**Kick-off memo: following sales cart, pilot series**

Our hall-services team sells drinks and snacks in exhibition halls and station arcades. Staff now push heavy trolleys and then set up a separate table. We need a battery-driven cart that follows its attendant and opens into a small stall with a counter and canopy. We will build and maintain 50 a year ourselves. This is a premium product: looks and safety come before cost, but the tooling has to suit so short a run.

**On the move**
- Walking pace of 6 km/h, with 20 kg of goods inside.
- Ramps of 1 in 12. From full speed and fully laden it stops within 1 m, and it must notice a downward step in time.
- At most 680 mm wide, 1,100 mm long and 950 mm high. It turns round in a 1,900 mm aisle.
- At most 80 kg empty.
- Six hours on a charge at an average draw of 120 W.

**Open for sale**
- A serving surface at least 700 mm across the cart, 650 to 850 mm above the floor.
- At least 500 mm free between counter and canopy.
- The canopy opens under power within 40 s. Closing, it reverses if it meets a hand, at no more than 50 N.
- 10 kg of goods may stand anywhere on the counter. With them there, a customer leaning on any edge with 200 N must not tip the cart.
- At least 50 litres of storage, in a container that comes out for washing without tools.

**Interfaces and surroundings**
- Our 10-inch sales tablet sits at the back: VESA 75 pattern, M4 threads, 12 V.
- An emergency stop cuts all motion without relying on software.
- People in front must be able to read the cart's state from its face.
- Dry indoor floors and covered arcades, among the public, children included.

**Design reasoning**

## What the hall asks for

I size the drive for 100 kg laden: the 80 kg limit and 20 kg of goods. I expect about 63 kg empty. Coordinates start on the floor under the drive axle, with x toward the tail and y to the right.

- Ramp: 981 N / 12 + 2 % rolling drag ≈ 101 N, or 7.6 N m at each 300 mm wheel.
- Lean: 200 N on the counter's worst corner, with 10 kg already standing there.
- The counter must be wider than the cart may travel, so part of it has to unfold.

## Small on the move, wide when open

| Choice | Taken | Rejected, and why |
|---|---|---|
| Steering | two driven wheels, turning by their speed difference | Steered wheels: 30° swings a 150 mm radius tyre 75 mm sideways, and only 22 mm is free beside it |
| Rear support | two castors | One on the centre line tips too early (below) |
| Wider counter | leaf folding onto the counter | A leaf hanging down the flank has no rest to lie on when raised, and drops if its prop is knocked away |
| Canopy | two posts behind the counter | Four corner posts stand between seller and customer |
| Post | two moving stages | One stage is too short (below) |

## A customer leans on the corner

Opened, I estimate the centre of gravity at x = 241, y = −8. The leaf's rear corner is near (525, −500).

A single castor touching the floor as far back as x = 750 leaves the tipping edge 157 mm from the centre of gravity and 400 mm from the corner. With 10 kg on the same corner, about 145 N tips the cart.

Two castors at x = 525, y = ±190 are better even with the left one swung inward. The distances become 201 and 334 mm, and goods in the middle of the leaf lie 163 mm outside the edge: (618 × 201 − 98 × 163) / 334 ≈ 320 N. With the goods on the same corner, about 270 N remains. A leaf 70 mm wider would leave only 210 N there, too thin a margin. The left castor then carries at most 730 N with a full bin, against a rating of 80 kg (785 N): too close on estimated weights, so it needs a stronger castor unless weighing confirms the load.

The castors stand just inside the feet of the rear uprights. Their M12 stems screw into bosses welded into a cross beam.

## The drive goes into the wheel

A motor beside the wheel, on its axis, would collide with the frame's axle plate, whose top lies only 7 mm below that axis. A direct-drive hub would need the full 7.6 N m continuously from the motor itself.

I use a bought 2.2 N m frameless motor and a planetary stage with a fixed carrier: 27-tooth sun, 54-tooth planets, 135-tooth ring, 5 to 1.

| At each wheel | Needed | Available |
|---|---|---|
| Continuous torque | 7.6 N m | 10 N m |
| Peak torque | – | 25 N m |
| Spring brake | – | 4 × 5 = 20 N m |

Both brakes give 267 N, so 100 kg stops from 1.67 m/s in 0.52 m, or 0.77 m with 0.15 s of delay. The forward drop sensors therefore look at the floor 950 mm ahead of the axle.

Down a 1 in 12 ramp only 185 N of this is left, and full speed would need about 1.0 m. The control board therefore holds the cart to 5 km/h downhill, where it stops in 0.52 + 0.21 = 0.73 m, delay included. It slows once the drop sensors find the floor 30 mm lower, about 600 mm before the ramp, and speeds up again only when the sensors find no lower floor ahead and the drives no longer have to brake.

A laden tyre carries about 270 N. With a shock factor of three, the axle sees 810 N × 68 mm at its clamp. The 17 mm section, with 14 mm flats and a 10 mm bore, has 353 mm³: 156 MPa, or 284 MPa with a sideways push of 300 N at the tread (45 N m more). Quenched and tempered 42CrMo4 yields at about 750 MPa; fatigue at the flats' ends and the cable slot has to be worked out. Two 6203 bearings carry each hub. The split rim lets a worn tyre be changed.

## Raising the canopy from under the deck

The canopy's edge must rise about 494 mm to leave 500 mm over the counter. The fixed sleeve is 544 mm long; with 150 mm of overlap, one stage gives 394 mm. Two stages give 357 + 238 = 595 mm.

Each post has a self-locking two-stage spindle that moves 5 mm a turn. At 240 rpm the canopy rises at 20 mm/s. The rated 200 N a post needs 200 × 0.005 / 2π = 0.16 N m before friction, and about 0.74 N m with a friction coefficient of 0.2; the gearmotor gives 0.9 N m.

Acetal glides with 0.5 mm of play absorb the scatter of the extrusions. In return the canopy's nose, about 690 mm ahead of the posts, droops some 4 mm: (0.5/145 + 0.5/219) × 690.

Two arms of 40 × 20 × 2 tube, laid flat, carry the canopy from a 12 mm head plate. Someone will hang on it: 245 N on the nose puts 122.5 N × 663 mm / 1,438 mm³ ≈ 56 MPa into each welded arm. A 20 × 20 tube would see 103 MPa, near yield beside a weld. Between arm and post the plate is twisted at about 36 MPa; 10 mm would see 51 MPa, where a welded plate yields at about 60. At a front corner one arm may take nearly all the pull, 113 MPa, and the plate 72: how far the bars share it is still to be calculated, or both must be made stronger.

Pressure-sensitive edges trip at 20 N and reverse the lift. They report by radio, so no cable runs through the telescopes.

## A counter that is also a lid

The leaf is 12 mm plywood and hinges at y = −168. Open, it lies on an aluminium rest for 68 mm, which carries a lean without a bracket. The full corner load of 298 N pulls on the hinges with 298 × 264 / 68 ≈ 1,160 N. Screws therefore go through into steel nut plates and the tapped rest, not into wood.

With the leaf folded, the counter swings up about its right edge and the bin lifts out by finger holes. A magnet in the leaf and a reed switch block lowering and travel until leaf and lid are shut.

## What fifty a year pays for

Injection moulds for panels this large would not pay back. Thermoforming needs one simple tool a panel, with draft and a single pull direction.

| Pieces | Material | Process |
|---|---|---|
| Frame, 25 × 25 × 2 tube | aluminium 6061-T6 | sawn, drilled, welded, powder-coated |
| Body panels, canopy | ASA, 3 mm | thermoformed, routed |
| Rim, cowl | ABS, 3 mm | thermoformed, trimmed |
| Face window | smoked PC | thermoformed |
| Blocks, battens, masks, liners, wheel covers | ASA | printed |
| Bin | HDPE | rotationally moulded |
| Counter boards, leaf | veneered plywood | routed, varnished |
| Post tubes | aluminium 6061-T6 | extruded, sawn, anodised |
| Glides | acetal | turned |
| Drum, hub lid | aluminium 6061-T6 | turned, anodised |
| Axle, sun | 42CrMo4 | turned; sun hobbed and hardened |
| Planets, ring, carrier | C45 | turned or laser-cut; hobbed or broached; planet teeth hardened |
| Tray, floor pan | aluminium 5052-H32 | laser-cut; tray bent |
| Battery cradle, strap | steel S235 | laser-cut, bent, zinc-plated |

Bought parts include motors, brakes, bearings, tyres, castors, spindles, hinges, battery, drives, computer, sensors and safety edges.

## Power, senses and leads

A 25.6 V, 30 Ah battery holds 768 Wh: 6.4 h at 120 W. It sits low between the wheels and the boards. With the castors trailing at x = 555, the driven tyres carry (555 − 241)/555 = 57 % of the empty weight.

The stop button's contacts lie in series with the contactor, the brakes and the drives' safe torque off inputs. A depth camera follows the attendant. Six ultrasonic and four drop sensors watch the surroundings. Two LED rings behind the window show the state.

Motor, encoder and brake leads leave each wheel through the hollow axle. Most of the others are tied to the frame.

## Building it and getting back in

1. Weld the frame; slide in the tray with its boards.
2. Fit liners, hubs and posts, then floor pan and castors.
3. Hang the apron, then fit battery, rim and cowl.
4. Hang the remaining panels, screwed from inside through the bin's opening so that no screw shows.
5. Fit front board, bin, counter and leaf, then the canopy.

In service, lifting out the bin bares battery and boards.

## Check against the brief

| Target | Result |
|---|---|
| 6 km/h; 1 in 12 | met by calculation; held to 5 km/h downhill |
| Stop within 1 m | 0.77 m on the level, 0.73 m down a 1 in 12 ramp at 5 km/h; from 6 km/h it would take about 1.0 m there on the spring brakes alone; to be tested |
| Notice a downward step | looks 950 mm ahead: enough on the level, and down ramps at 5 km/h; to be tested. Backward, with the castors trailing at x = 495, it looks only 1,150 − 495 = 655 mm past them, too short for full speed: a slower reversing speed must be set |
| 680 × 1,100 × 950 mm | met: 606 over the wheel covers, about 970, 838 |
| 1,900 mm aisle | met: sweeps about 1,650 mm |
| 80 kg empty | estimated 63 kg; to be weighed |
| 6 h at 120 W | met only when new: 6.4 h, but 5.1 h at 80 % of capacity; lasting six hours then takes about 36 Ah |
| Surface 700 mm across, 650–850 high | met: 736 across, 746 high |
| 500 mm under canopy | met: 601, or about 597 at the drooping nose |
| Open in 40 s | met: 30 s |
| Reverse at 50 N | edges trip at 20 N, to be tested; missed under the bare ceiling (below) |
| 200 N lean with 10 kg | met by calculation: tips at about 270 N at worst; hinges and tipping to be tested |
| Safe among children | missed: the leaf bears no climbing, and a pull on the raised canopy tips the cart (below); stopping for a child isn't shown, as camera and ultrasonic sensors have no safety rating (below) |
| 20 kg, 50 litres, no tools | met: about 63 litres |
| Tablet | met: VESA 75, M4, 12 V |
| Stop without software | met |
| Readable face | to be tested |
| Cost | not costed |

Four needs are missed and must be met before release; the model has neither the leaf's leg and added strength nor the fold-out feet nor a sensor on the ceiling nor safety-rated scanners:
- The leaf takes a lean but is no seat. Children will climb on it all the same, and about 370 N on its bare corner tips the cart. It needs a leg to the floor, in two lengths so that it folds away with the leaf, and the strength to bear them. Still to be worked out are the leg's joints and locks, which have 29 mm between the folded leaf and the screws of the lowered ceiling, and the load on plywood and hinges.
- The raised canopy is no handle: a level pull of about 92 N on its edge tips the cart (618 N × 201 mm / 1,355 mm). Someone will hang on it, so the open cart needs feet that fold out to widen its stand. Against 245 N the tipping edge must lie 245 × 1,355 / 618 ≈ 537 mm from the centre of gravity. Still to be worked out is where such feet fold and lock, and how they keep clear of customers' steps. A pull test must then show that arms and posts hold and the cart stays upright.
- A hand raised under the closing ceiling meets no edge, and the lift's current limit leaves 170 N plus the canopy's 65 N. The ceiling needs a pressure-sensitive mat that reverses the lift.
- Nothing with a safety rating stops the cart for a child in its way. It needs rated scanners that open the stop loop and look further than the stopping distance, forward and backward; a bumper alone would act too late at full speed.

Trade-offs I accept:
- The 100 mm castors dislike sills: from rest, a 10 mm step asks 0.75 of their load as push.
- With a flat battery, freeing a wheel means pulling its cover and taking out three screws.
- The body has no rain seals.

design.py (build123d, millimetres) builds the pieces and their assembly, and ends with product, the parts list, where each made piece names the folder of its shop programs. Part 1 of 4:

FILE: design.py
"""RoboCas: a carrier robot that follows a person and opens into a stall. +x is the tail, -y its left, the origin lies under the drive axle."""
import math
from functools import cache

from build123d import *


LEFT, RIGHT = -1, 1
SIDES = (LEFT, RIGHT)

# ---- Skin. A row is (z, front, rear, half width, a stretch of the tail's plan, and on the cowl how far its corners are drawn in); a plan lists (depth from that end, share of the half width). Both guide Bezier patches.
NOSE_PLAN = [(0, 0), (0, 0.43), (44, 1), (14, 1), (105, 1), (280, 1)]
NOSE_DRAFT = (0, 0, -0.023, 0.034, -0.026, 0.012)  # added to these shares, it opens the nose panel's flanks by a degree for its tool
TAIL_PLAN = [(0, 0), (0, 0.45), (22, 1), (8, 1), (70, 1), (170, 1)]
BODY_ROWS = [(87, -30, 570, 120, 1.6), (93, -165, 750, 300, 2.7), (112, -136, 770, 240, 1.3), (150, -141, 795, 264, 0.9), (260, -152, 784, 261), (450, -150, 789, 261), (620, -146, 796, 265), (740, -130, 788, 252)]
RIM_ROWS = [(700, -129, 900, 251), (722, -127, 900, 250), (728, -127, 900, 249.5), (728, -119, 900, 242)]
CANOPY_ROWS = [(1344, -121, 860, 258.5), (1384, -118, 860, 257), (1424, -106, 860, 254), (1433, -64, 860, 212), (1433, 110, 850, 90)]
COWL_RECESS, COWL_WING, COWL_CHEEK = [(62, 0), (62, 85), (70, 120), (0, 120), (-4, 142)], [(-4, 0.97), (2, 1)], 32  # the recess as (depth, y)
COWL_ROWS = [(672, 608, 786.5, 252.5), (760, 611, 786, 250, 0.95), (764, 612, 756, 246, 0.8, 0.2), (807, 613, 724, 238, 0.62, 0.65), (807, 627, 708, 192, 0.42, 0.42)]
WALL = 3  # formed panels
GAP = 3  # seams
BOND = 0.1  # glue line
FAR = 1500  # beyond every piece

NOSE_SEAM, TAIL_SEAM = 48, 654
NOSE_TOP, SIDE_TOP, SIDE_STEP = 711, 721, (135, 155)
APRON_TOP, APRON_HALF, APRON_END = 228, 198, -62
SILL_TOP, SIDE_CORNER = 211, 80
SIDE_SLOT_TOP, SIDE_SLOT_END = 227, (510, 537)
FRONT_SLOT_BOTTOM, FRONT_SLOT_HALF = 214, (81, 87)
ARCH_FRONT, ARCH_REAR, ARCH_TOP, ARCH_RADII = -115, 200, 322, (55, 162)
TAIL_HALF, TAIL_BOTTOM, TAIL_TOP, TAIL_X = 150, 112, 689, 790  # tail panel
LINER_Y, LINER_FRONT, LINER_BOTTOM = 188, -106, 104
WINDOW_Z, WINDOW_SIZE, WINDOW_R, WINDOW_PLAY, WINDOW_LAND = 556, (480, 224), 68, 1, 8
EYE_AT, EYE_TURN, EYE_R, EYE_WIDTH, PUPIL_R = (-115, 136, 560), 12, 78, 9, 11
CARRIER_T, DIFFUSER_T, EYE_BOARD_R, EYE_SCREW_R, EYE_PILOT = 13, 3, 86, 55, (2.4, 9.5)
CAMERA_AT, CAMERA_SIZE, LENS_Y = (-106, 0, 643), (25, 90, 25), 25
LENS_CONE = [(6, 18), (16.5, 37)]  # (radius, way ahead of the camera's middle): 58 degrees of view
TRIPOD_D = 6.35  # 1/4-20
DECK_Z, RIM_BOTTOM, RIM_END = 728, 704, 606
RIM_TONGUE = [(606, 175), (666, 76)]  # the deck reaches into the cowl's recess
COWL_BOTTOM = 682
CANOPY_EDGE, CANOPY_END = 1355, 662
LINING_T, LINING_TOP = 1.5, 1394
EDGE_WIDE, EDGE_HIGH, EDGE_LIP = 7, 8, 10  # the safety edge: the light lip under the canopy's skirt
CASTOR_ARCH = (70, 108, 12)  # in the sill's underside: half length, top, corner radius; through it a socket wrench reaches the post's spindle too

# ---- Counter and leaf
COUNTER_T, LEAF_T, COUNTER_HALF, COUNTER_FRONT, COUNTER_END = 18, 12, 236, -110, 596
COUNTER_Z = DECK_Z + COUNTER_T
COUNTER_SEAM, COUNTER_CROWN, COUNTER_CORNER, EDGE_BREAK, JOINT = 48, 40, 70, 2, 0.5
LEAF_EDGE, LEAF_END, LEAF_CORNER = -500, 536, 60
LEAF_START = COUNTER_SEAM + JOINT
REAR_BOARD_HALF = 204
FOLD_Y = -168  # the leaf's hinge line: open, the leaf lies on its rest from here to the body's edge
REST_T, REST_TAB, REST_GRIP, NUT_PLATE_T = COUNTER_T - LEAF_T, (110, 90), (100, 28), 3
HINGE_X, HINGE_LONG, HINGE_WIDE, HINGE_T, KNUCKLE_R, HINGE_PIN = (150, 435), 60, 31, 3, 3, 3
HINGE_HOLES = [(-22, 24), (-11, 14), (0, 24), (11, 14), (22, 24)]
# The counter is the bin's lid, and swings up about its right edge
LID_HINGE_X, LID_AXIS_Y, LID_AXIS_UP, LID_OPEN = (100, 480), 242, 6, 90
FLAP_T, BASE_SIZE, FLAP_SIZE, BASE_BOLT_X = 3, (40, 30), (90, 58), 11
FLAP_HOLES = [(x, y) for x in (-33, 33) for y in (-20, -48)]
RIM_BOLT_X, BOARD_SCREW_Y, REAR_SCREW_Y = [x + i * BASE_BOLT_X for x in LID_HINGE_X for i in (-1, 1)], 150, 65
FOLDED_MAGNET, LEAF_REED = (520, 114), (525, 100)  # the reed lies beside the axis of the folded leaf's magnet, where the field runs along it
LEAF_MAGNET = (FOLDED_MAGNET[0], 2 * FOLD_Y - FOLDED_MAGNET[1])
MAGNET_D, MAGNET_H, MAGNET_POCKET, STRIKE_D, STRIKE_T = 15, 5, 9, 16, 3

# ---- Frame: aluminium tube 25 x 25 x 2
TUBE, TUBE_WALL, PLATE_T, SHEET_T = 25, 2, 6, 2
FLOOR_Z = 112
RAIL_TOP = FLOOR_Z + TUBE
PLATE_TOP = RAIL_TOP + PLATE_T
RAIL_Y, RAIL_END = 137.5, 700
AXLE_TUBE_X, AXLE_HALF = 42.5, 188
SIDE_Y, UPRIGHT_X = 222.5, (227.5, 525)
NOSE_UPRIGHT_Y, TAIL_UPRIGHT_X, TAIL_CROSS_HALF = 72.5, 717.5, 215
TOP_Z = DECK_Z - WALL - TUBE / 2
CROSS_Z = (237.5, 652.5)
BLOCK_Z = {"sill": 180, "lower": 262, "upper": 680}
NOSE_BATTEN_Z = {"apron": 180, "lower": 300, "upper": 689}
TAIL_BATTEN_Z, TAIL_BOLT_Y, QUARTER_Y, COWL_BOLT_Y = 272, 80, 162, 50
BEARER_X = (UPRIGHT_X[0], 410)  # the bin stands on these two tubes
OUTRIGGER_LONG, BIN_OUTRIGGER_Y = 110, 170  # two carry the bin's front, with room between them to lift the battery out; two carry the rear board and the deck's tongue
BATTEN_H, INSERT_D, INSERT_DEPTH = 22, 6, 12
CASTOR_PLATE = (603, 732, 150)  # behind the castors it ties the rails' ends, and carries the tail uprights
FLOOR_BOLT_X = {"battery": (135,), "tray": (256, 497), "castor": (650,)}
FRONT_BOLT_Y = 25
CLEAR = {3: 3.4, 4: 4.5, 5: 5.5, 6: 6.6, 8: 9}  # clearance holes
SUNK_HEAD = 6.8  # countersink for ISO 10642 M3
PITCH = {3: 0.5, 4: 0.7, 5: 0.8, 6: 1, 8: 1.25, 12: 1.75}

# ---- Wheels. A hub's pieces have z along the axle, outward from the middle of the tyre, and x up.
TYRE_R, TYRE_HALF, WHEEL_Y = 150, 43, 256
BEAD_R, BEAD_Z, FLANGE_R, RIM_RING_T, RIM_RING_BORE, TYRE_PINCH = 101.6, (-30, 27), 108, 3, 93.2, 0.2  # an 8 inch split rim
TREAD_COUNT, TREAD_DEPTH, TREAD_GROOVE, TREAD_RINGS = 30, 2.5, 1.8, (-16.5, 16.5)
TREAD_LINE = [(10, -44), (10, -20), (19, -13), (19, 13), (10, 20), (10, 44)]
COVER_R, COVER_BACK, COVER_EDGE, COVER_CROWN = 101, 34, 41, 47
DISC_R, DISC_AT, DISC_GROOVE, DISC_SUNK, DISC_TURN, COVER_MAGNET_R = 47, 64, 5, 2, 5, 66
MODULE, SUN_TEETH, PLANET_TEETH, RING_TEETH, BACKLASH = 1.25, 27, 54, 135, 0.1  # 5 to 1
PLANET_AT = MODULE * (SUN_TEETH + PLANET_TEETH) / 2
GEAR_Z, RING_Z, CARRIER_Z, STATOR_Z = (4.5, 14.5), (5, 15), (15, 25), (-24, -4)
AXLE_R, AXLE_END, AXLE_FLATS, FLAT_END, AXLE_BORE = 8.5, -110, 14, -68, 10
KEY, KEY_LONG, KEY_SEAT, KEYS = 5, 10, 3, [(-22, 1), (20, 1), (20, -1)]  # DIN 6885; (z, side of the axle): one for the stator, two for the planet carrier
CABLE_SLOT = (-35.5, 15, 10)  # middle, length, width
HUB_BEARING_Z, ROTOR_BEARING_Z, PLANET_BEARING_Z = (-53, 26), (-15, 0), 6
SPACERS = {"thin": (2, (-17,)), "long": (10, (-10, 5))}
LID_SCREW_R, RING_SCREW_R, BRAKE_SCREW_R, BRAKE_LEAD, READ_HEAD_AT = 97.5, 89, 30, (-28, -6.5), (-27, 10)
O_RING_Z, O_RING_GROOVE = -32.5, (90.4, 2.65)
RING_CLIP = (94, 3.3, 4.9)  # radius, from and to of the retaining ring's groove
PLANET_HOLES = (21.5, 6, 12)  # radius, count, diameter
# Turned pieces, as (radius, z): the outside from the inner end outward, then the bore
AXLE_OUT = [(7.7, -110), (8.5, -109.2), (8.5, -41), (11, -41), (11, -27), (8.5, -27), (8.5, 37.2), (7.7, 38)]
DRUM_OUT = [(107, -36), (FLANGE_R, -35), (FLANGE_R, BEAD_Z[0]), (BEAD_R, BEAD_Z[0]), (BEAD_R, 26), (100.6, BEAD_Z[1]), (93, BEAD_Z[1]), (93, 33.7), (92.7, 34), (25, 34), (25, 41), (24, 42)]
HUB_SEAT_R = 19.99  # 40 N7, for bearings with C3 play: it keeps its grip up to 43 K of warming
SUN_SEAT_R, PLANET_SEAT_R = 12.995, 10.995  # ground after the teeth are hardened; their flanks bear 315 MPa at peak torque, those of the soft ring 145
DRUM_IN = [(93, -36), (92, -34.2), (92, 15), (86.2, 15), (86.2, 26.5), (20.6, 26.5), (HUB_SEAT_R, 27.1), (HUB_SEAT_R, 38), (16, 38), (16, 39.5)]
LID_OUT = [(25, -59), (26, -58), (26, -42), (102.5, -42), (103.5, -41), (103.5, -36), (91.95, -36), (91.95, -29.6), (91.35, -29)]
LID_IN = [(16.5, -59), (16, -58.5), (16, -53), (HUB_SEAT_R, -53), (HUB_SEAT_R, -38.6), (20.6, -38), (86, -38), (86, -29)]
STATOR_CARRIER_OUT = [(44.5, -27), (45, -26.5), (45, -24), (41.97, -24), (41.97, -4.6), (41.4, -4)]
STATOR_CARRIER_IN = [(9, -27), (8.52, -26.5), (8.52, -17), (38, -17), (38, -4)]
BELL_OUT = [(68.5, -22), (69, -21.5), (69, 1), (68, 2)]
BELL_IN = [(66.5, -22), (66.04, -21.5), (66.04, -6), (63, -6), (63, -3), (14, -3), (14, 2)]
SUN_TIP, PLANET_TIP = MODULE * (SUN_TEETH + 2) / 2, MODULE * (PLANET_TEETH + 2) / 2
SUN_R, SUN_FLATS, SUN_PLAY = 15.25, 29, 0.03  # two flats carry the torque of the bell and the brake
SUN_OUT = [(14.7, -15), (SUN_R, -14.45), (SUN_R, GEAR_Z[0]), (SUN_TIP, GEAR_Z[0]), (SUN_TIP, GEAR_Z[1])]
SUN_IN = [(13.4, -15), (SUN_SEAT_R, -14.6), (SUN_SEAT_R, 5), (11, 5), (11, GEAR_Z[1])]
PLANET_OUT = [(PLANET_TIP, GEAR_Z[0]), (PLANET_TIP, GEAR_Z[1])]
PLANET_IN = [(11.5, GEAR_Z[0]), (PLANET_SEAT_R, 5), (PLANET_SEAT_R, 13), (9.5, 13), (9.5, GEAR_Z[1])]
PIN_OUT = [(3.6, 6), (4.003, 6.4), (4.003, 13), (6, 13), (6, 15), (4.015, 15), (4.015, 24.1), (3.6, 24.5)]
SPACER_R, SPACER_BORE = 10, 8.55
RING_R, CARRIER_ARM = 91.95, 11
BLOCK_SIZE, BLOCK_PINCH, BLOCK_SLOT = (64, 42, 25), 0.3, 17.2  # axle clamp
BLOCK_BOLTS = [(x, y) for x in (-20, 20) for y in (-11, 11)]
LINER_SCREWS = [(-8, 20), (8, 20)]
BLOCK_Y = AXLE_HALF - BLOCK_SIZE[1] / 2
CASTOR_X, CASTOR_Y, CASTOR_TRAIL, CASTOR_R = UPRIGHT_X[1], 190, 30, 50  # a pair under the leaf's rear end
STEM_D, STEM_HEX = 12, (27, 10)  # the castor's M12 stem, and its hexagon: across flats, height

# ---- Posts: three nested profiles (along x, across y, corner radius) on acetal glides
POST_X, POST_Y, POST_WALL = 570, 224, 2
UPPER, MIDDLE, SLEEVE = (51, 27, 3), (58, 34, 3), (65, 41, 3)
UPPER_Z, MIDDLE_Z, SLEEVE_Z = (855, 1387), (557, 1096), (180, 724)
FIN_T, FIN_END, FIN_BOLT_Y = 3, 168, (178, 193)  # the sleeve's flange
SPINDLE_LEAD, HOLLOW_LEAD, LIFT_TURNS = 3, 2, 119  # Tr12x3 and Tr18x2; shut, the canopy's hard edges stay 25 clear of deck and counter
MIDDLE_STROKE, UPPER_STROKE = SPINDLE_LEAD * LIFT_TURNS, HOLLOW_LEAD * LIFT_TURNS  # 595 together: the lip stops 24 above the rim
GLIDE_D, PEG_D, GLIDE_IN, POST_PLAY = 14, 6, 11, 0.5  # the play across each stage takes up the scatter of two extrusions, 0.4 together
GLIDE_T = (MIDDLE[0] - 2 * POST_WALL - UPPER[0] - POST_PLAY) / 2
POST_PIN_X, POST_PIN_UP, POST_PIN_D, PIN_PROUD, LEAD_IN = 16, 24, 5, 0.5, 0.5
NUT_H, PLUG_H, PLUG_SCREW_X, WIPER_T = (35, 30), 34, 13, 1.5
FOOT_FLANGE, FOOT_SPIGOT, FOOT_SCREW_X, FOOT_SCREW_UP, FOOT_SEAT, FOOT_BORE = 10, 20, 22, 12, 8, 21.99
GEARBOX_HOLES = [(x, y) for x in (-12, 12) for y in (-13, 13)]
GEARBOX_H, WORM_X, REED_X, MAGNET_UP, REED_BEYOND = 32, 20, 17, 17, 7  # a reed closes beside the magnet's axis, not on it
REED_Z = (MIDDLE_Z[0] - MIDDLE_STROKE + MAGNET_UP - REED_BEYOND, MIDDLE_Z[0] + MAGNET_UP + REED_BEYOND)
CEILING_FRONT, CEILING_HALF, CEILING_END, VALANCE_Z = -98, 243, 603, 1366
REAR_EDGE_HIGH, SENDER_AT, SENDER_SIZE = 18, 500, (60, 40, 18)  # the valance's safety edge, and the transmitter of all three edges
CEILING_LEADS = [(SENDER_AT, -233), (SENDER_AT + 20, 0)]
CEILING_Z, CANOPY_ARM, ARM_WIDE, ARM_Y, ARM_FRONT = UPPER_Z[1] - SHEET_T, 20, 40, 165, 30  # canopy frame; its arms lie flat
CANOPY_BAR_X, CANOPY_BAR_W, CANOPY_BOLT_Y, HEAD_SIZE, HEAD_T = (55, 400), 30, 90, (56, 466), 12
HEAD_TOP = UPPER_Z[1] + HEAD_T

# ---- Bin, battery and electrics
BIN_X, BIN_HALF, BIN_BOTTOM, BIN_R, BIN_DRAFT, BIN_FLANGE, BIN_WALL = (58, 503), 201, 340, 30, 1.5, 8, 3
BIN_TOP, BIN_GRIP = DECK_Z - 1 - BIN_WALL, (25, 20, 40)  # under the flange; finger holes in both ends: diameter, to each side, down
BATTERY_X, BATTERY_SIZE, PAD_T, CRADLE_HALF, CRADLE_W, STRAP_W = 135, (148, 240, 178), 8, 124, 130, 40
PAD_FREE, STRIP_FREE, STRIP_SIZE = 12, 3, (100, 12)  # foam over the battery and round it, squeezed by a third
CRADLE_LIP = (90, 18, 2)  # half width, height, and play to the battery
BATTERY_Z = FLOOR_Z + 1 + SHEET_T
BEND_R = 2
TRAY_X, TRAY_HALF, TRAY_LIP = (245, 508), 203, 18
BOARD_T, STANDOFF = 1.6, 8
BOARD_Z = RAIL_TOP + STANDOFF
# On the tray: middle, size, and screw holes about the middle
corners = lambda x, y: [(i * x, j * y) for i in (-1, 1) for j in (-1, 1)]
ON_TRAY = {
    "Left driver": ((330, -168), (110, 50), [(-50, 0), (50, 0)]),
    "Right driver": ((330, 168), (110, 50), [(-50, 0), (50, 0)]),
    "Power board": ((345, -40), (90, 170), [*corners(40, 80), (-40, 0), (40, 0)]),
    "Control board": ((452, 0), (90, 110), corners(40, 50)),
    "Lift board": ((440, -125), (70, 90), corners(30, 40)),
    "Computer": ((440, 130), (80, 100), corners(35, 45)),
    "Contactor": ((335, 90), (66, 40), [(-28, 0), (28, 0)]),
    "Fuse holder": ((272, 70), (24, 76), [(0, -33), (0, 33)]),
    "Charge fuse": ((272, -70), (24, 76), [(0, -33), (0, 33)]),
    "Logic fuse": ((335, 126), (76, 24), [(-33, 0), (33, 0)]),
    "Edge receiver": ((272, 0), (36, 56), [(0, -23), (0, 23)]),
}
# Sockets, about the middle of their board
POWER_PLUGS = {"battery": (-22, 74), "left driver": (2, 74), "right driver": (20, 74), "lift": (37, 58), "logic": (-37, 40), "stop": (-37, -14), "coil": (-38, -32), "tail": (-38, -58),
               "computer": (38, 35), "tablet": (38, 13), "control": (38, -24), "wheels": (-8, -77)}
CONTROL_PLUGS = {"power": (-38, -29), "left CAN": (-38, -8), "right CAN": (-38, 10), "eyes": (-38, 30), "computer": (-18, 48), "front sonar": (12, 48), "front drop": (38, 36), "tail drop": (38, 20),
                 "tail sonar": (38, 1), "side sonar": (38, -24), "lift": (-16, -48), "leaf": (16, -48)}
LIFT_PLUGS = {"power": (-27, 0), "control": (0, 38), "left motor": (27, -16), "right motor": (27, 16), "limits": (0, -38), "guard": (16, 38)}
PAN_FRONT, PAN_HALF, PAN_NOTCH, PAN_BREAK = -100, (186, 214), 40, 0.3
FRONT_DROP, TAIL_DROP = ((-132, 30, 478), (-950, 330, 0)), ((774, 102, 296), (1150, 330, 0))
DROP_OUT, DROP_PLAY, DROP_WINDOW = [(8, -26), (8, -8), (6, -8), (6, 0)], 0.2, 22
SPEAKER_AT, SPEAKER_R, SPEAKER_SCREW = (550, 0), 25, 31
VENT_X, VENT_SIZE = range(290, 480, 20), (6, 120)
SONAR_D, FRONT_SONAR, SIDE_SONAR, TAIL_SONAR = 10, (45, 222), (380, 219), (90, 190)
STRIP_X, STRIP_H = (207, 545), 40
TAIL_DEVICES = {"stop": (-80, 595), "isolator": (80, 595), "charge": (0, 320), "release": (0, 595)}  # 22 mm panel devices
CABLE_BEND, RISER_X, TWIN = 3.6, 650, (-1.2, 1.2)  # bend radius in diameters; where leads go up the tail; the cores of a twin lead
DEVICE_HOLE, TABLET_Z, VESA, TABLET_LEAD, TABLET_PLATE = 22.5, 460, 75, 9, (100, 6)

UP, DOWN = (0, 0, 1), (0, 0, -1)
FRONT, BACK = (-1, 0, 0), (1, 0, 0)


# ---- Helpers
def block(x0, x1, y0, y1, z0, z1):
    return Solid.make_box(abs(x1 - x0), abs(y1 - y0), abs(z1 - z0), Plane((min(x0, x1), min(y0, y1), min(z0, z1))))


def aim(point, way, x_way=None):
    """The place at point whose z runs that way."""
    return Location(Plane(point, x_dir=x_way, z_dir=way))


def polar(r, count, start=0):
    return [(r * math.cos(a := math.radians(start + 360 * k / count)), r * math.sin(a)) for k in range(count)]


def bore(seat, d, depth):
    """A hole from a seat against its z, as a screw goes in."""
    return Solid.make_cylinder(d / 2, depth, Plane(seat * Rot(180, 0, 0)))


def section(outside, inside=()):
    """Half the section of a turned piece."""
    inside = inside or [(0, outside[0][1]), (0, outside[-1][1])]
    return Face(Wire.make_polygon([(r, 0, z) for r, z in [*outside, *inside[::-1]]]))


def turned(outside, inside=()):
    with BuildPart() as part:
        revolve(section(outside, inside), Axis.Z)
    return part.part


def ring(r0, r1, z0, z1):
    return turned([(r1, z0), (r1, z1)], [(r0, z0), (r0, z1)])


def rounded(points):
    """A face from corners (x, y) or (x, y, radius)."""
    with BuildSketch() as sketch:
        add(Face(Wire.make_polygon([p[:2] for p in points])))
        for x, y, r in (p for p in points if len(p) > 2):
            fillet(sketch.vertices().sort_by_distance((x, y, 0))[0], r)
    return sketch.sketch.face()


def mirrored(half):
    """The corners of an outline that is symmetric about y = 0."""
    return [*half, *[(p[0], -p[1], *p[2:]) for p in half[::-1] if p[1]]]


def bezier(points, t):
    n = len(points) - 1
    weights = [math.comb(n, k) * t ** k * (1 - t) ** (n - k) for k in range(n + 1)]
    return [sum(w * v for w, v in zip(weights, axis)) for axis in zip(*points)]


def refined(points):
    """The same curve, with two guide points more."""
    for n in (len(points), len(points) + 1):
        points = [points[0], *[bezier(points[k - 1:k + 1], 1 - k / n) for k in range(1, n)], points[-1]]
    return points


def inset(net, wall):
    """The guide points of the patch that lies one wall further in."""
    def spots(guide, du=0, dv=0):
        spread = lambda points, shift: [bezier(points, k / (len(points) - 1) + shift) for k in range(len(points))]
        return [Vector(p) for row in zip(*[spread(column, dv) for column in zip(*[spread(row, du) for row in guide])]) for p in row]

    inner, e = list(zip(*map(refined, zip(*map(refined, net))))), 1e-4
    goals = [p - (a - b).cross(c - d).normalized() * wall for p, a, b, c, d in zip(*(spots(inner, *step) for step in ((0, 0), (e, 0), (-e, 0), (0, e), (0, -e))))]
    for _ in range(40):
        misses = (goal - spot for goal, spot in zip(goals, spots(inner)))
        inner = [[tuple(Vector(p) + next(misses)) for p in row] for row in inner]
    return inner


def plan_of(nose, tail=TAIL_PLAN):
    """Gives the guide points of a row's left half: its nose, its side and its tail."""
    def plan(z, front, rear, half, stretch=1):
        ahead = [(front + d, -share * half, z) for d, share in nose]
        behind = [(rear - d * stretch, -share * half, z) for d, share in tail[::-1]]
        return ahead, [ahead[-1], behind[0]], behind
    return plan


def cowl_plan(z, front, rear, half, stretch=1, drawn_in=0):
    wing, side, tail = plan_of([*COWL_WING, (COWL_CHEEK * (1 - drawn_in), 1)], [(0, 0), (0, 0.45), (24, 1 - drawn_in), (14, 1 - drawn_in), (70, 1), (140, 1)])(z, front, rear, half, stretch)
    lean = front - COWL_ROWS[0][1]
    return [(front + d, -y - lean * bool(y), z) for d, y in COWL_RECESS] + wing, side, tail


def hull(rows, plan, wall, ends):
    """A smooth body through guide rows, or with a wall the room inside it; ends lifts the room's floor and ceiling."""
    nets = [[plan(*row)[k] for row in rows] for k in range(3)]
    if wall:
        nets = [inset(net, wall) for net in nets]
        for k, lift in zip((0, -1), ends):
            for net in nets:
                net[k] = [(x, y, rows[k][0] + lift) for x, y, _ in net[k]]
    for row in zip(*nets):
        row[0][0], row[2][-1] = (row[0][0][0], 0, row[0][0][2]), (row[2][-1][0], 0, row[2][-1][2])
        row[1][:] = row[0][-1], row[2][0]
    nets = [[[(x, side * y, z) for x, y, z in row] for row in net] for net in nets for side in SIDES]
    caps = [Face(Wire([Edge.make_bezier(*net[k]) for net in nets])) for k in (0, -1)]
    return Solid(Shell([Face.make_bezier_surface(net) for net in nets] + caps))


@cache
def skin(wall=0):
    return hull(BODY_ROWS, plan_of(NOSE_PLAN), wall, (wall, 0))


@cache
def nose_skin(wall=0):
    return hull(BODY_ROWS, plan_of([(depth, share + more) for (depth, share), more in zip(NOSE_PLAN, NOSE_DRAFT)]), wall, (wall, 0))


@cache
def rim_body(wall=0):
    return hull(RIM_ROWS, plan_of(NOSE_PLAN), 1.07 * wall, (0, -wall))  # its skirt is a little thicker than its deck


@cache
def cowl_body(wall=0):
    return hull(COWL_ROWS, cowl_plan, wall, (0, -wall))


@cache
def canopy_body(wall=0):
    return hull(CANOPY_ROWS, plan_of(NOSE_PLAN), wall, (0, -wall))


def on_skin(start, way, wall=0, x_way=UP):
    """The place where a line from inside meets the skin, with z outward and x up."""
    point, normal = max(skin(wall).find_intersection_points(Axis(start, way)), key=lambda hit: hit[0].dot(Vector(way)))
    normal *= math.copysign(1, normal.dot(Vector(way)))
    return aim(point, normal, Vector(x_way) - normal * normal.dot(Vector(x_way)))


def panel(body, bounds, depths=(0, WALL)):
    """The part of a body's wall, or of another layer, that lies within bounds."""
    with BuildPart() as part:
        add(block(*bounds))
        add(body(depths[0]), mode=Mode.INTERSECT)
        add(body(depths[1]), mode=Mode.SUBTRACT)
    return part.part


def other_hand(piece):
    with BuildPart() as part:
        add(piece.mirror(Plane.XZ))
    return part.part


# ---- Outlines, seen from the side (x, z), from the front (y, z) or from above (x, y)
def arch_outline(grow=0):
    front, rear, top = ARCH_FRONT - grow, ARCH_REAR + grow, ARCH_TOP + grow
    return rounded([(front, 0), (rear, 0), (rear, top, ARCH_RADII[1] + grow), (front, top, ARCH_RADII[0] + grow)])


def window_outline(grow=0):
    return rounded([(i * (WINDOW_SIZE[0] / 2 + grow), WINDOW_Z + j * (WINDOW_SIZE[1] / 2 + grow), WINDOW_R + grow) for i, j in ((-1, -1), (1, -1), (1, 1), (-1, 1))])


def front_slot_outline():
    low, high = FRONT_SLOT_HALF
    return rounded([(-low, FRONT_SLOT_BOTTOM, 3.5), (low, FRONT_SLOT_BOTTOM, 3.5), (2 * high - low, 2 * APRON_TOP - FRONT_SLOT_BOTTOM), (low - 2 * high, 2 * APRON_TOP - FRONT_SLOT_BOTTOM)])


def side_outline():
    front, rear, bottom = NOSE_SEAM + GAP / 2, TAIL_SEAM - GAP / 2, SILL_TOP + GAP
    outline = rounded([(front, SIDE_SLOT_TOP), (SIDE_SLOT_END[0], SIDE_SLOT_TOP, 8), (SIDE_SLOT_END[1], bottom), (rear, bottom, SIDE_CORNER), (rear, SIDE_TOP), (SIDE_STEP[1], SIDE_TOP), (SIDE_STEP[0], NOSE_TOP, 8), (front, NOSE_TOP)])
    return outline.cut(arch_outline()).face()


def quarter_outline():
    seam, end = TAIL_SEAM + GAP / 2, TAIL_X + 20
    fall = (SIDE_TOP - TAIL_TOP) * (end - seam) / (TAIL_X - seam)
    half, top, r = CASTOR_ARCH
    arch = [(CASTOR_X - half, 60), (CASTOR_X - half, top, r), (CASTOR_X + half, top, r), (CASTOR_X + half, 60)]
    return rounded([(ARCH_REAR, 60), *arch, (end, 60), (end, SIDE_TOP - fall), (seam, SIDE_TOP), (seam, SILL_TOP, SIDE_CORNER + GAP), (ARCH_REAR, SILL_TOP)])


def deck_outline():
    (x0, y0), (x1, y1) = RIM_TONGUE
    return rounded(mirrored([(-200, 300), (RIM_END, 300), (x0, y0, 40), (x1, y1, 40)]))


def deck_openings():
    flange = BIN_FLANGE + 1
    opening = rounded([(x, y, 3.5) for x, y in mirrored([(BIN_X[0] - flange, BIN_HALF + flange), (BIN_X[1] + flange, BIN_HALF + flange)])])
    posts = [rounded([(POST_X + i * (SLEEVE[0] / 2 + 0.8), side * POST_Y + j * (SLEEVE[1] / 2 + 0.8), 3.5) for i, j in ((-1, -1), (1, -1), (1, 1), (-1, 1))]) for side in SIDES]
    return [opening, *posts, reed_room(TUBE)]


def reed_room(reach):
    """Round the leaf's reed, and so far behind it."""
    x, y = LEAF_REED
    return rounded([(x + dx, y + dy, 3.5) for dx, dy in mirrored([(-8, 14), (reach, 14)])])


# ---- Places on the skin
def eye(side):
    turn = math.radians(EYE_TURN)
    return aim((EYE_AT[0], side * EYE_AT[1], EYE_AT[2]), (-math.cos(turn), side * math.sin(turn), 0), UP)


@cache
def on_tail(y, z, wall=0):
    return on_skin((POST_X, y, z), BACK, wall)


def drop_place(beam, side):
    """A drop sensor's lens, with z along its beam."""
    lens, spot = (Vector(x, side * y, z) for x, y, z in beam)
    return aim(lens, spot - lens)


def drop_seat(beam, side):
    """The stepped bore that a drop sensor stands in."""
    (body, back), (_, step), (barrel, _), _ = DROP_OUT
    return drop_place(beam, side) * turned([(body + DROP_PLAY, back - 30), (body + DROP_PLAY, step), (barrel + DROP_PLAY, step), (barrel + DROP_PLAY, 30)])


@cache
def strip_place(side):
    return on_skin((SIDE_SONAR[0], 0, SIDE_SONAR[1]), (0, side, 0), WALL + BOND, BACK) * Pos(0, 0, -WALL)


@cache
def front_sonar_place(side):
    return on_skin((0, side * FRONT_SONAR[0], FRONT_SONAR[1]), FRONT, WALL + BOND)


def tail_holes():
    """(seat, diameter) of each hole in the tail panel."""
    tablet, beams = on_tail(0, TABLET_Z), [drop_place(TAIL_DROP, side).z_axis for side in SIDES]
    return [*[(on_skin(beam.position, beam.direction, WALL) * Pos(-1, 0, WALL), DROP_WINDOW) for beam in beams], *[(on_tail(*at), DEVICE_HOLE) for at in TAIL_DEVICES.values()], *[(on_tail(side * TAIL_SONAR[0], TAIL_SONAR[1]), SONAR_D + 0.2) for side in SIDES],
            (tablet, TABLET_LEAD), *[(tablet * Pos(x, y), 5) for x, y in corners(VESA / 2, VESA / 2)]]


RIM_BOLTS = [(x, side * SIDE_Y) for x in RIM_BOLT_X for side in SIDES]
RIM_HOLES = [*[(x, y, CLEAR[5]) for x, y in RIM_BOLTS], *[(-AXLE_TUBE_X, side * BOARD_SCREW_Y, CLEAR[4]) for side in SIDES], *[(POST_X, side * REAR_SCREW_Y, CLEAR[4]) for side in SIDES]]


# ---- Skin: thermoformed and routed
@cache
def make_nose():
    with BuildPart() as part:
        add(panel(nose_skin, (-FAR, NOSE_SEAM - GAP / 2, -FAR, FAR, APRON_TOP + GAP, NOSE_TOP)))
        extrude(Plane.YZ * window_outline(), amount=200, dir=FRONT, mode=Mode.SUBTRACT)
        extrude(Plane.XZ * arch_outline(), amount=300, both=True, mode=Mode.SUBTRACT)
    return part.part


@cache
def make_window():
    with BuildPart() as part:
        extrude(Plane.YZ * window_outline(-WINDOW_PLAY), amount=200, dir=FRONT)
        add(nose_skin(), mode=Mode.INTERSECT)
        add(nose_skin(WALL), mode=Mode.SUBTRACT)
    return part.part


@cache
def make_apron():
    with BuildPart() as part:
        add(panel(skin, (-FAR, APRON_END, -APRON_HALF, APRON_HALF, 0, APRON_TOP)))
        extrude(Plane.YZ * front_slot_outline(), amount=200, dir=FRONT, mode=Mode.SUBTRACT)
    return part.part


@cache
def make_left_side():
    with BuildPart() as part:
        extrude(Plane.XZ * side_outline(), amount=300, dir=(0, LEFT, 0))
        add(skin(), mode=Mode.INTERSECT)
        add(skin(WALL), mode=Mode.SUBTRACT)
    return part.part


@cache
def make_right_side():
    return other_hand(make_left_side())


@cache
def make_left_quarter():
    """The sill and the rear corner, in one piece."""
    with BuildPart() as part:
        extrude(Plane.XZ.offset(TAIL_HALF + GAP) * quarter_outline(), amount=150, dir=(0, LEFT, 0))
        add(skin(), mode=Mode.INTERSECT)
        add(skin(WALL), mode=Mode.SUBTRACT)
    return part.part


@cache
def make_right_quarter():
    return other_hand(make_left_quarter())


@cache
def make_tail_panel():
    with BuildPart() as part:
        add(panel(skin, (POST_X, FAR, -TAIL_HALF, TAIL_HALF, TAIL_BOTTOM, TAIL_TOP)))
        add([bore(seat * Pos(0, 0, 2), d, 8) for seat, d in tail_holes()], mode=Mode.SUBTRACT)
    return part.part


@cache
def make_rim():
    with BuildPart() as part:
        extrude(Plane.XY.offset(RIM_BOTTOM) * deck_outline(), amount=40, dir=UP)
        add(rim_body(), mode=Mode.INTERSECT)
        add(rim_body(WALL), mode=Mode.SUBTRACT)
        for opening in deck_openings():
            extrude(Plane.XY.offset(DECK_Z) * opening, amount=8, both=True, mode=Mode.SUBTRACT)
        add([bore(Pos(x, y, DECK_Z + 1), d, 6) for x, y, d in RIM_HOLES], mode=Mode.SUBTRACT)
    return part.part


@cache
def make_cowl():
    return panel(cowl_body, (0, FAR, -FAR, FAR, COWL_BOTTOM, FAR))


@cache
def make_canopy():
    return panel(canopy_body, (-FAR, CANOPY_END, -FAR, FAR, CANOPY_EDGE, FAR))


@cache
def make_canopy_lining():
    return panel(canopy_body, (-FAR, CANOPY_END - EDGE_WIDE, -FAR, FAR, CANOPY_EDGE, LINING_TOP), (WALL, WALL + LINING_T))


@cache
def make_left_liner():
    back = LINER_Y + WALL
    with BuildPart() as part:
        extrude(Plane.XZ.offset(LINER_Y) * arch_outline(1.5 + WALL), amount=100, dir=(0, LEFT, 0))
        extrude(Plane.XZ.offset(back) * arch_outline(1.5), amount=100, dir=(0, LEFT, 0), mode=Mode.SUBTRACT)
        add(block(LINER_FRONT, FAR, -FAR, 0, LINER_BOTTOM, FAR), mode=Mode.INTERSECT)
        add(skin(WALL + 1), mode=Mode.INTERSECT)
        add(block(-FAR, ARCH_FRONT + 20, -FAR, -back, 0, ARCH_TOP - 18), mode=Mode.SUBTRACT)  # no feather edge
        holes = [(0, TYRE_R, 18), *[(x, PLATE_TOP + BLOCK_PINCH + z, CLEAR[4]) for x, z in LINER_SCREWS]]
        add([bore(aim((x, -back, z), (0, LEFT, 0)), d, WALL) for x, z, d in holes], mode=Mode.SUBTRACT)
    return part.part


@cache
def make_right_liner():
    return other_hand(make_left_liner())


def side_slot_outline():
    half = max(SIDE_SONAR[0] - STRIP_X[0], STRIP_X[1] - SIDE_SONAR[0])
    with BuildSketch() as sketch:
        RectangleRounded(2 * half, STRIP_H, 3)
        Circle(SONAR_D / 2 + 0.1, mode=Mode.SUBTRACT)
    return sketch.sketch.face()


def flat(outline, thickness):
    """A piece cut from sheet."""
    with BuildPart() as part:
        extrude(outline, amount=thickness, dir=UP)
    return part.part


@cache
def make_side_slot():
    return flat(side_slot_outline(), WALL)


@cache
def make_front_slot():
    with BuildPart() as part:
        add(block(-FAR, 0, -FRONT_SLOT_HALF[1] - 10, FRONT_SLOT_HALF[1] + 10, FRONT_SLOT_BOTTOM - 14, APRON_TOP + 10))
        add(skin(WALL + BOND), mode=Mode.INTERSECT)
        add(skin(2 * WALL + 1), mode=Mode.SUBTRACT)
        add([bore(front_sonar_place(side) * Pos(0, 0, 1), SONAR_D + 0.4, 8) for side in SIDES], mode=Mode.SUBTRACT)
    return part.part


# ---- Face
@cache
def make_left_mask():
    """Half of the black carrier behind the window, in its eye's coordinates; it is the light baffle too."""
    own, lens_cone = eye(LEFT).inverse(), turned(LENS_CONE)
    behind_window = lambda grow: own * Solid.extrude(Plane.YZ * window_outline(grow), Vector(FRONT) * 200)
    with BuildPart() as part:
        add(behind_window(WINDOW_LAND))
        split(bisect_by=Plane(own * Plane.XZ.offset(BOND).location), keep=Keep.TOP)
        split(bisect_by=Plane.XY.offset(-CARRIER_T), keep=Keep.TOP)
        add(own * nose_skin(WALL + BOND), mode=Mode.INTERSECT)
        add(behind_window(-WINDOW_LAND).split(Plane.XY, Keep.TOP), mode=Mode.SUBTRACT)
        with BuildSketch(Plane.XY.offset(1)):
            add(annulus(EYE_R - EYE_WIDTH / 2, EYE_R + EYE_WIDTH / 2))
            Circle(PUPIL_R)
        extrude(amount=-1 - DIFFUSER_T, mode=Mode.SUBTRACT)
        with BuildSketch():
            add(annulus(EYE_R - EYE_WIDTH / 2, EYE_R + EYE_WIDTH / 2))
            with PolarLocations(EYE_R, 6):
                Rectangle(2 * EYE_WIDTH, 4, mode=Mode.SUBTRACT)
            Circle(PUPIL_R - 2)
        extrude(amount=-CARRIER_T, mode=Mode.SUBTRACT)
        add([bore(aim((x, y, -CARRIER_T), DOWN), *EYE_PILOT) for x, y in polar(EYE_SCREW_R, 3)], mode=Mode.SUBTRACT)
        add(own * aim((CAMERA_AT[0], -LENS_Y, CAMERA_AT[2]), FRONT) * lens_cone, mode=Mode.SUBTRACT)
        add(own * drop_seat(FRONT_DROP, LEFT), mode=Mode.SUBTRACT)
    return part.part


@cache
def make_right_mask():
    return other_hand(make_left_mask())


def annulus(r0, r1):
    with BuildSketch() as sketch:
        Circle(r1)
        if r0:
            Circle(r0, mode=Mode.SUBTRACT)
    return sketch.sketch.face()


def eye_ring_outline():
    return annulus(EYE_R - EYE_WIDTH / 2 + BOND, EYE_R + EYE_WIDTH / 2 - BOND)


def pupil_outline():
    return annulus(0, PUPIL_R - BOND)


@cache
def make_eye_ring():
    return flat(eye_ring_outline(), DIFFUSER_T)


@cache
def make_pupil():
    return flat(pupil_outline(), DIFFUSER_T)


# ---- Blocks and battens: printed, bonded inside the panels and screwed to the frame
def bonded(body, boxes, seats):
    """Boxes trimmed to a panel's inside, with a hole for an insert under each seat."""
    with BuildPart() as part:
        add([block(*box) for box in boxes])
        add(body(WALL + BOND), mode=Mode.INTERSECT)
        add([bore(seat, INSERT_D, INSERT_DEPTH) for seat in seats], mode=Mode.SUBTRACT)
    return part.part


def side_seat(level):
    return aim((UPRIGHT_X[0], -SIDE_Y - TUBE / 2, BLOCK_Z[level]), (0, RIGHT, 0))


def side_block(level):
    x, y, z = side_seat(level).position
    return bonded(skin, [(x - 12, x + 12, y, -FAR, z - BATTEN_H / 2, z + BATTEN_H / 2)], [side_seat(level)])


@cache
def make_sill_block():
    return side_block("sill")


@cache
def make_lower_block():
    return side_block("lower")


@cache
def make_upper_block():
    return side_block("upper")


def nose_seats(level):
    return [aim((-AXLE_TUBE_X - TUBE / 2, side * NOSE_UPRIGHT_Y, NOSE_BATTEN_Z[level]), BACK) for side in SIDES]


def nose_batten(level, *more):
    x, low, high = -AXLE_TUBE_X - TUBE / 2, NOSE_BATTEN_Z[level] - BATTEN_H / 2, NOSE_BATTEN_Z[level] + BATTEN_H / 2
    legs = [(-FAR, x, side * NOSE_UPRIGHT_Y - 10, side * NOSE_UPRIGHT_Y + 10, low, high) for side in SIDES]
    return bonded(skin if level == "apron" else nose_skin, [(-FAR, -120, -100, 100, low, high), *legs, *more], nose_seats(level))


@cache
def make_apron_batten():
    return nose_batten("apron")


@cache
def make_chin_batten():
    return nose_batten("lower")


CAMERA_SEAT = Pos(CAMERA_AT[0], 0, NOSE_BATTEN_Z["upper"] + BATTEN_H / 2)


@cache
def make_brow_batten():
    x, top = CAMERA_AT[0], CAMERA_SEAT.position.Z
    with BuildPart() as part:
        add(nose_batten("upper", (x - 11, x + 11, -20, 20, CAMERA_AT[2] + CAMERA_SIZE[2] / 2, top), (-FAR, x, -20, 20, top - BATTEN_H, top)))
        add([bore(CAMERA_SEAT, CLEAR[6], 60), bore(CAMERA_SEAT, 15, 6.5)], mode=Mode.SUBTRACT)
    return part.part


def tail_seats(y, z):
    return [aim((TAIL_UPRIGHT_X + TUBE / 2, side * y, z), FRONT) for side in SIDES]


def tail_batten(y, z, *more):
    x, low, high = TAIL_UPRIGHT_X + TUBE / 2, z - BATTEN_H / 2, z + BATTEN_H / 2
    legs = [(x, FAR, side * y - 10, side * y + 10, low, high) for side in SIDES]
    back = on_tail(y, z, WALL).position.X
    return bonded(skin, [(round(back) - 10, FAR, -y - 10, y + 10, low, high), *legs, *more], tail_seats(y, z))


@cache
def make_lower_tail_batten():
    """Its two horns hold the tail's drop sensors."""
    x, y, z = TAIL_DROP[0]
    with BuildPart() as part:
        add(tail_batten(RAIL_Y, TAIL_BATTEN_Z, *[(x - 14, FAR, side * (y - 22), side * (y + 22), TAIL_BATTEN_Z - BATTEN_H / 2, z + 24) for side in SIDES]))
        add([drop_seat(TAIL_DROP, side) for side in SIDES], mode=Mode.SUBTRACT)
        chamfer(part.edges().filter_by(GeomType.ELLIPSE), 1)
    return part.part

@cache
def make_upper_tail_batten():
    return tail_batten(TAIL_BOLT_Y, CROSS_Z[1])


@cache
def make_left_corner_block():
    seat = tail_seats(QUARTER_Y, CROSS_Z[1])[0]
    x, y, z = seat.position
    return bonded(skin, [(x, x + 45, y - 50, y + 7, z - BATTEN_H / 2, z + BATTEN_H / 2)], [seat])


@cache
def make_right_corner_block():
    return other_hand(make_left_corner_block())


COWL_SEATS = [aim((TAIL_UPRIGHT_X, side * COWL_BOLT_Y, CROSS_Z[1] + TUBE / 2), DOWN) for side in SIDES]


@cache
def make_cowl_batten():
    """It is bonded to the cowl's front and rear walls."""
    x, half, top = TAIL_UPRIGHT_X - TUBE / 2, COWL_BOLT_Y + 12, COWL_BOTTOM + 22
    with BuildPart() as part:
        add(bonded(cowl_body, [(0, FAR, -half, half, top - 14, top)], []))
        add(block(x, x + TUBE, -half, half, CROSS_Z[1] + TUBE / 2, top - 14))
        add([bore(seat, INSERT_D, INSERT_DEPTH) for seat in COWL_SEATS], mode=Mode.SUBTRACT)
    return part.part


def canopy_seats(x):
    return [aim((x, side * CANOPY_BOLT_Y, HEAD_TOP), DOWN) for side in SIDES]


def canopy_batten(x):
    return bonded(canopy_body, [(x - 11, x + 11, -CANOPY_BOLT_Y - 30, CANOPY_BOLT_Y + 30, HEAD_TOP, FAR)], canopy_seats(x))


@cache
def make_front_canopy_batten():
    return canopy_batten(CANOPY_BAR_X[0])


@cache
def make_rear_canopy_batten():
    return canopy_batten(CANOPY_BAR_X[1])


TABLET_SEAT = -WALL - TABLET_PLATE[1]


@cache
def make_tablet_plate():
    """In the coordinates of the tablet's place: VESA 75."""
    half = TABLET_PLATE[0] / 2
    with BuildPart() as part:
        add(block(-half, half, -half, half, TABLET_SEAT, 0))
        add(skin(WALL + BOND).moved(on_tail(0, TABLET_Z).inverse()), mode=Mode.INTERSECT)
        Hole(TABLET_LEAD / 2)
        with Locations(corners(VESA / 2, VESA / 2)):
            Hole(CLEAR[4] / 2)
    return part.part


# ---- Counter and leaf: routed plywood, with the top face at z = 0
def front_board_outline():
    with BuildSketch() as sketch:
        with BuildLine():
            shoulder, seam = COUNTER_FRONT + COUNTER_CROWN, COUNTER_SEAM - JOINT
            ThreePointArc((shoulder, -COUNTER_HALF), (COUNTER_FRONT, 0), (shoulder, COUNTER_HALF))
            Polyline((shoulder, COUNTER_HALF), (seam, COUNTER_HALF), (seam, -COUNTER_HALF), (shoulder, -COUNTER_HALF))
        make_face()
        fillet(sketch.vertices().group_by(Axis.X)[0], COUNTER_CORNER)
    return sketch.sketch.face()


def counter_outline():
    return rounded([(LEAF_START, FOLD_Y + JOINT), (LEAF_END, FOLD_Y + JOINT), (LEAF_END, COUNTER_HALF), (LEAF_START, COUNTER_HALF)])


def rear_board_outline():
    return oblong(LEAF_END + 2 * JOINT, COUNTER_END, REAR_BOARD_HALF)


def leaf_outline(past=0):
    return rounded([(LEAF_START, FOLD_Y - JOINT + past), (LEAF_START, LEAF_EDGE, LEAF_CORNER), (LEAF_END, LEAF_EDGE, LEAF_CORNER), (LEAF_END, FOLD_Y - JOINT + past)])


def patch(x, long, y0, y1, r=3.5):
    return rounded([(x + i * long / 2, y, r) for i, y in ((-1, y0), (1, y0), (1, y1), (-1, y1))])


def hinge_recesses(way):
    """(outline, depth) for the plates and knuckles; way is the side of the hinge line that the board lies on."""
    return [(patch(x, HINGE_LONG + more, FOLD_Y - way * 8, FOLD_Y + way * wide), depth) for x in HINGE_X for more, wide, depth in ((0.6, HINGE_WIDE + 0.3, HINGE_T), (7.6, KNUCKLE_R + 0.5, KNUCKLE_R + 0.3))]


def hinge_screws(way):
    return [(x + dx, FOLD_Y + way * dy) for x in HINGE_X for dx, dy in HINGE_HOLES]


PILOT_DEPTH, NUT_PLATE_Y = 12, (-6, -32)
LID_SCREWS_AT = [(x + dx, LID_AXIS_Y + dy) for x in LID_HINGE_X for dx, dy in FLAP_HOLES]


def counter_pockets():
    """(outline, depth) underneath: for the rest's tabs, the lid's hinges with their bolt heads, and the reed"""
    return [*[(patch(x, REST_TAB[0] + 1, FOLD_Y - 8, FOLD_Y + REST_TAB[1] + 0.5), REST_T) for x in HINGE_X],
            *[(patch(x, FLAP_SIZE[0] + 0.6, LID_AXIS_Y - FLAP_SIZE[1] - 0.3, COUNTER_HALF + 8), FLAP_T) for x in LID_HINGE_X],
            *[(patch(x, BASE_SIZE[0] + 1, LID_AXIS_Y - BASE_SIZE[1] - 1, COUNTER_HALF + 8), FLAP_T + 3.5) for x in LID_HINGE_X], (reed_room(20), 4)]


def leaf_pockets():
    """For the nut plates and the magnet"""
    return [*[(patch(x, HINGE_LONG + 0.6, FOLD_Y + NUT_PLATE_Y[0] + 0.3, FOLD_Y + NUT_PLATE_Y[1] - 0.3), NUT_PLATE_T) for x in HINGE_X], (Pos(*LEAF_MAGNET) * annulus(0, MAGNET_D / 2 + 0.1), MAGNET_POCKET)]


def board_pilots(x, y=BOARD_SCREW_Y):
    return [aim((x, side * y, -COUNTER_T), DOWN) for side in SIDES]


@cache
def make_front_board():
    with BuildPart() as part:
        extrude(front_board_outline(), amount=COUNTER_T, dir=DOWN)
        chamfer([e for e in part.edges().group_by(Axis.Z)[-1] if e.center().X < COUNTER_SEAM - 1], EDGE_BREAK)
        add([bore(seat, 3, PILOT_DEPTH) for seat in board_pilots(-AXLE_TUBE_X)], mode=Mode.SUBTRACT)
    return part.part


@cache
def make_rear_board():
    with BuildPart() as part:
        extrude(rear_board_outline(), amount=COUNTER_T, dir=DOWN)
        add([bore(seat, 3, PILOT_DEPTH + 2) for seat in board_pilots(POST_X, REAR_SCREW_Y)], mode=Mode.SUBTRACT)
    return part.part


def hinged_board(blank, way, underneath, sunk=()):
    floor = Plane.XY.offset(blank.bounding_box().min.Z)
    with BuildPart() as part:
        add(blank)
        for recess, depth in hinge_recesses(way):
            extrude(recess, amount=depth, dir=DOWN, mode=Mode.SUBTRACT)
        for pocket, depth in underneath:
            extrude(floor * pocket, amount=depth, dir=UP, mode=Mode.SUBTRACT)
        with Locations(hinge_screws(way)):
            Hole(CLEAR[3] / 2)
        for at in sunk:
            with Locations(at):
                CounterSinkHole(CLEAR[3] / 2, SUNK_HEAD / 2, counter_sink_angle=90)
    return part.part


@cache
def make_counter():
    with BuildPart() as blank:
        extrude(counter_outline(), amount=COUNTER_T, dir=DOWN)
    return hinged_board(blank.part, 1, counter_pockets(), LID_SCREWS_AT)


@cache
def make_leaf():
    with BuildPart() as blank:
        extrude(leaf_outline(), amount=LEAF_T, dir=DOWN)
        chamfer([e for e in blank.edges().group_by(Axis.Z)[-1] if e.center().Y < FOLD_Y - 1], EDGE_BREAK)
    return hinged_board(blank.part, -1, leaf_pockets())


def leaf_rest_outline():
    """A strip under the open leaf, with a tab under each hinge, a hand slot to lift the lid by, and holes for the rim bolts' heads."""
    back, (wide, long) = FOLD_Y - 4, REST_TAB
    tabs = [(x + i * wide / 2, y, 4) for x in HINGE_X[::-1] for i, y in ((1, back), (1, FOLD_Y + long), (-1, FOLD_Y + long), (-1, back))]
    with BuildSketch() as sketch:
        add(pierced(rounded([(LEAF_START, -COUNTER_HALF, 3), (LEAF_END, -COUNTER_HALF, 3), (LEAF_END, back, 3), *tabs, (LEAF_START, back, 3)]), [(x, -SIDE_Y, 11) for x in RIM_BOLT_X]))
        with Locations((sum(HINGE_X) / 2, (back - COUNTER_HALF) / 2)):
            SlotOverall(*REST_GRIP, mode=Mode.SUBTRACT)
    return sketch.sketch.face()


@cache
def make_leaf_rest():
    with BuildPart() as part:
        extrude(leaf_rest_outline(), amount=REST_T, dir=UP)
        with Locations(hinge_screws(1)):
            Hole(1.5)  # M3
    return part.part


NUT_PLATE_HOLES = [(x, -y) for x, y in HINGE_HOLES]


def nut_plate_outline():
    return patch(0, HINGE_LONG, *NUT_PLATE_Y)


@cache
def make_nut_plate():
    with BuildPart() as part:
        extrude(nut_plate_outline(), amount=NUT_PLATE_T, dir=UP)
        with Locations(NUT_PLATE_HOLES):
            Hole(1.5)  # M3
    return part.part


@cache
def make_strike():
    return flat(annulus(0, STRIKE_D / 2), STRIKE_T)


def bin_body(wall=0, flange=BIN_FLANGE):
    """The bin's outside, or with a wall its inside, from the underside of the flange down."""
    deep, lean = BIN_TOP - BIN_BOTTOM, math.tan(math.radians(BIN_DRAFT))
    with BuildPart() as part:
        with BuildSketch(Plane.XY.offset(wall)):
            RectangleRounded(BIN_X[1] - BIN_X[0] - 2 * wall * (1 - lean), 2 * BIN_HALF - 2 * wall * (1 - lean), BIN_R + 12 - wall * (1 - lean))
        extrude(amount=-deep, taper=BIN_DRAFT)
        fillet(part.edges().group_by(Axis.Z)[0], BIN_R - 5 - wall)
        with BuildSketch(Plane.XY.offset(wall)):
            Rectangle(BIN_X[1] - BIN_X[0] + 2 * flange, 2 * (BIN_HALF + flange))
        extrude(amount=30)
        fillet([e for e in part.edges().filter_by_position(Axis.Z, wall - 0.01, wall + 0.01) if abs(e.center().Y) < BIN_HALF + 1 and abs(e.center().X) < (BIN_X[1] - BIN_X[0]) / 2 + 1], 3 + wall)
    return part.part


BIN_GRIPS = [aim((i * (BIN_X[1] - BIN_X[0]) / 2, side * BIN_GRIP[1], -BIN_GRIP[2]), (i, 0, 0)) for i in (-1, 1) for side in SIDES]


@cache
def make_bin():
    with BuildPart() as part:
        add(bin_body())
        add(bin_body(BIN_WALL, 2 * BIN_FLANGE), mode=Mode.SUBTRACT)
        with BuildSketch(Plane.XY.offset(BIN_WALL)):
            RectangleRounded(BIN_X[1] - BIN_X[0] + 2 * BIN_FLANGE, 2 * (BIN_HALF + BIN_FLANGE), 3)
        extrude(amount=-FAR, mode=Mode.INTERSECT)
        add([bore(seat, BIN_GRIP[0], 8) for seat in BIN_GRIPS], mode=Mode.SUBTRACT)
    return part.part


# ---- Frame: sawn tubes along z, with cross holes (distance, the face they start in, diameter, depth)
OWN_X, OWN_Y = Vector(1, 0, 0), Vector(0, 1, 0)
BUSH_D, BUSH_HOLE, BUSH_CHAMFER, HEAD_HOLE, BIT_HOLE = 10, 10.1, 1.2, 9, 10  # the weld fills the chamfer, and is dressed flush
BOSS_D, BOSS_HOLE = 18.9, 19  # a castor's boss is welded in like a bush, and tapped afterwards
BUSH_OUT, BOSS_OUT = ([(d / 2 - BUSH_CHAMFER, -TUBE), (d / 2, BUSH_CHAMFER - TUBE), (d / 2, -BUSH_CHAMFER), (d / 2 - BUSH_CHAMFER, 0)] for d in (BUSH_D, BOSS_D))
RAIL_START, BEAM_TOP, BEAM_HALF, CROSS_HALF = AXLE_TUBE_X + TUBE / 2, RAIL_TOP + TUBE, SIDE_Y + TUBE / 2, SIDE_Y - TUBE / 2
FRAME_BACK, UNDER_TOP = UPRIGHT_X[1] + TUBE / 2, TOP_Z - TUBE / 2
across = lambda half, ys: [half + side * y for y in ys for side in SIDES]
past = lambda start, places: [at - start for at in places]
bushed = lambda zs, face: [(z, face, BUSH_HOLE, TUBE) for z in zs]  # a through bolt clamps a welded bush
sunk = lambda zs, face, size=5: [(z, face, d, depth) for z in zs for d, depth in ((CLEAR[size], TUBE), (HEAD_HOLE, TUBE_WALL))]  # a screw's head passes one wall, and clamps the other
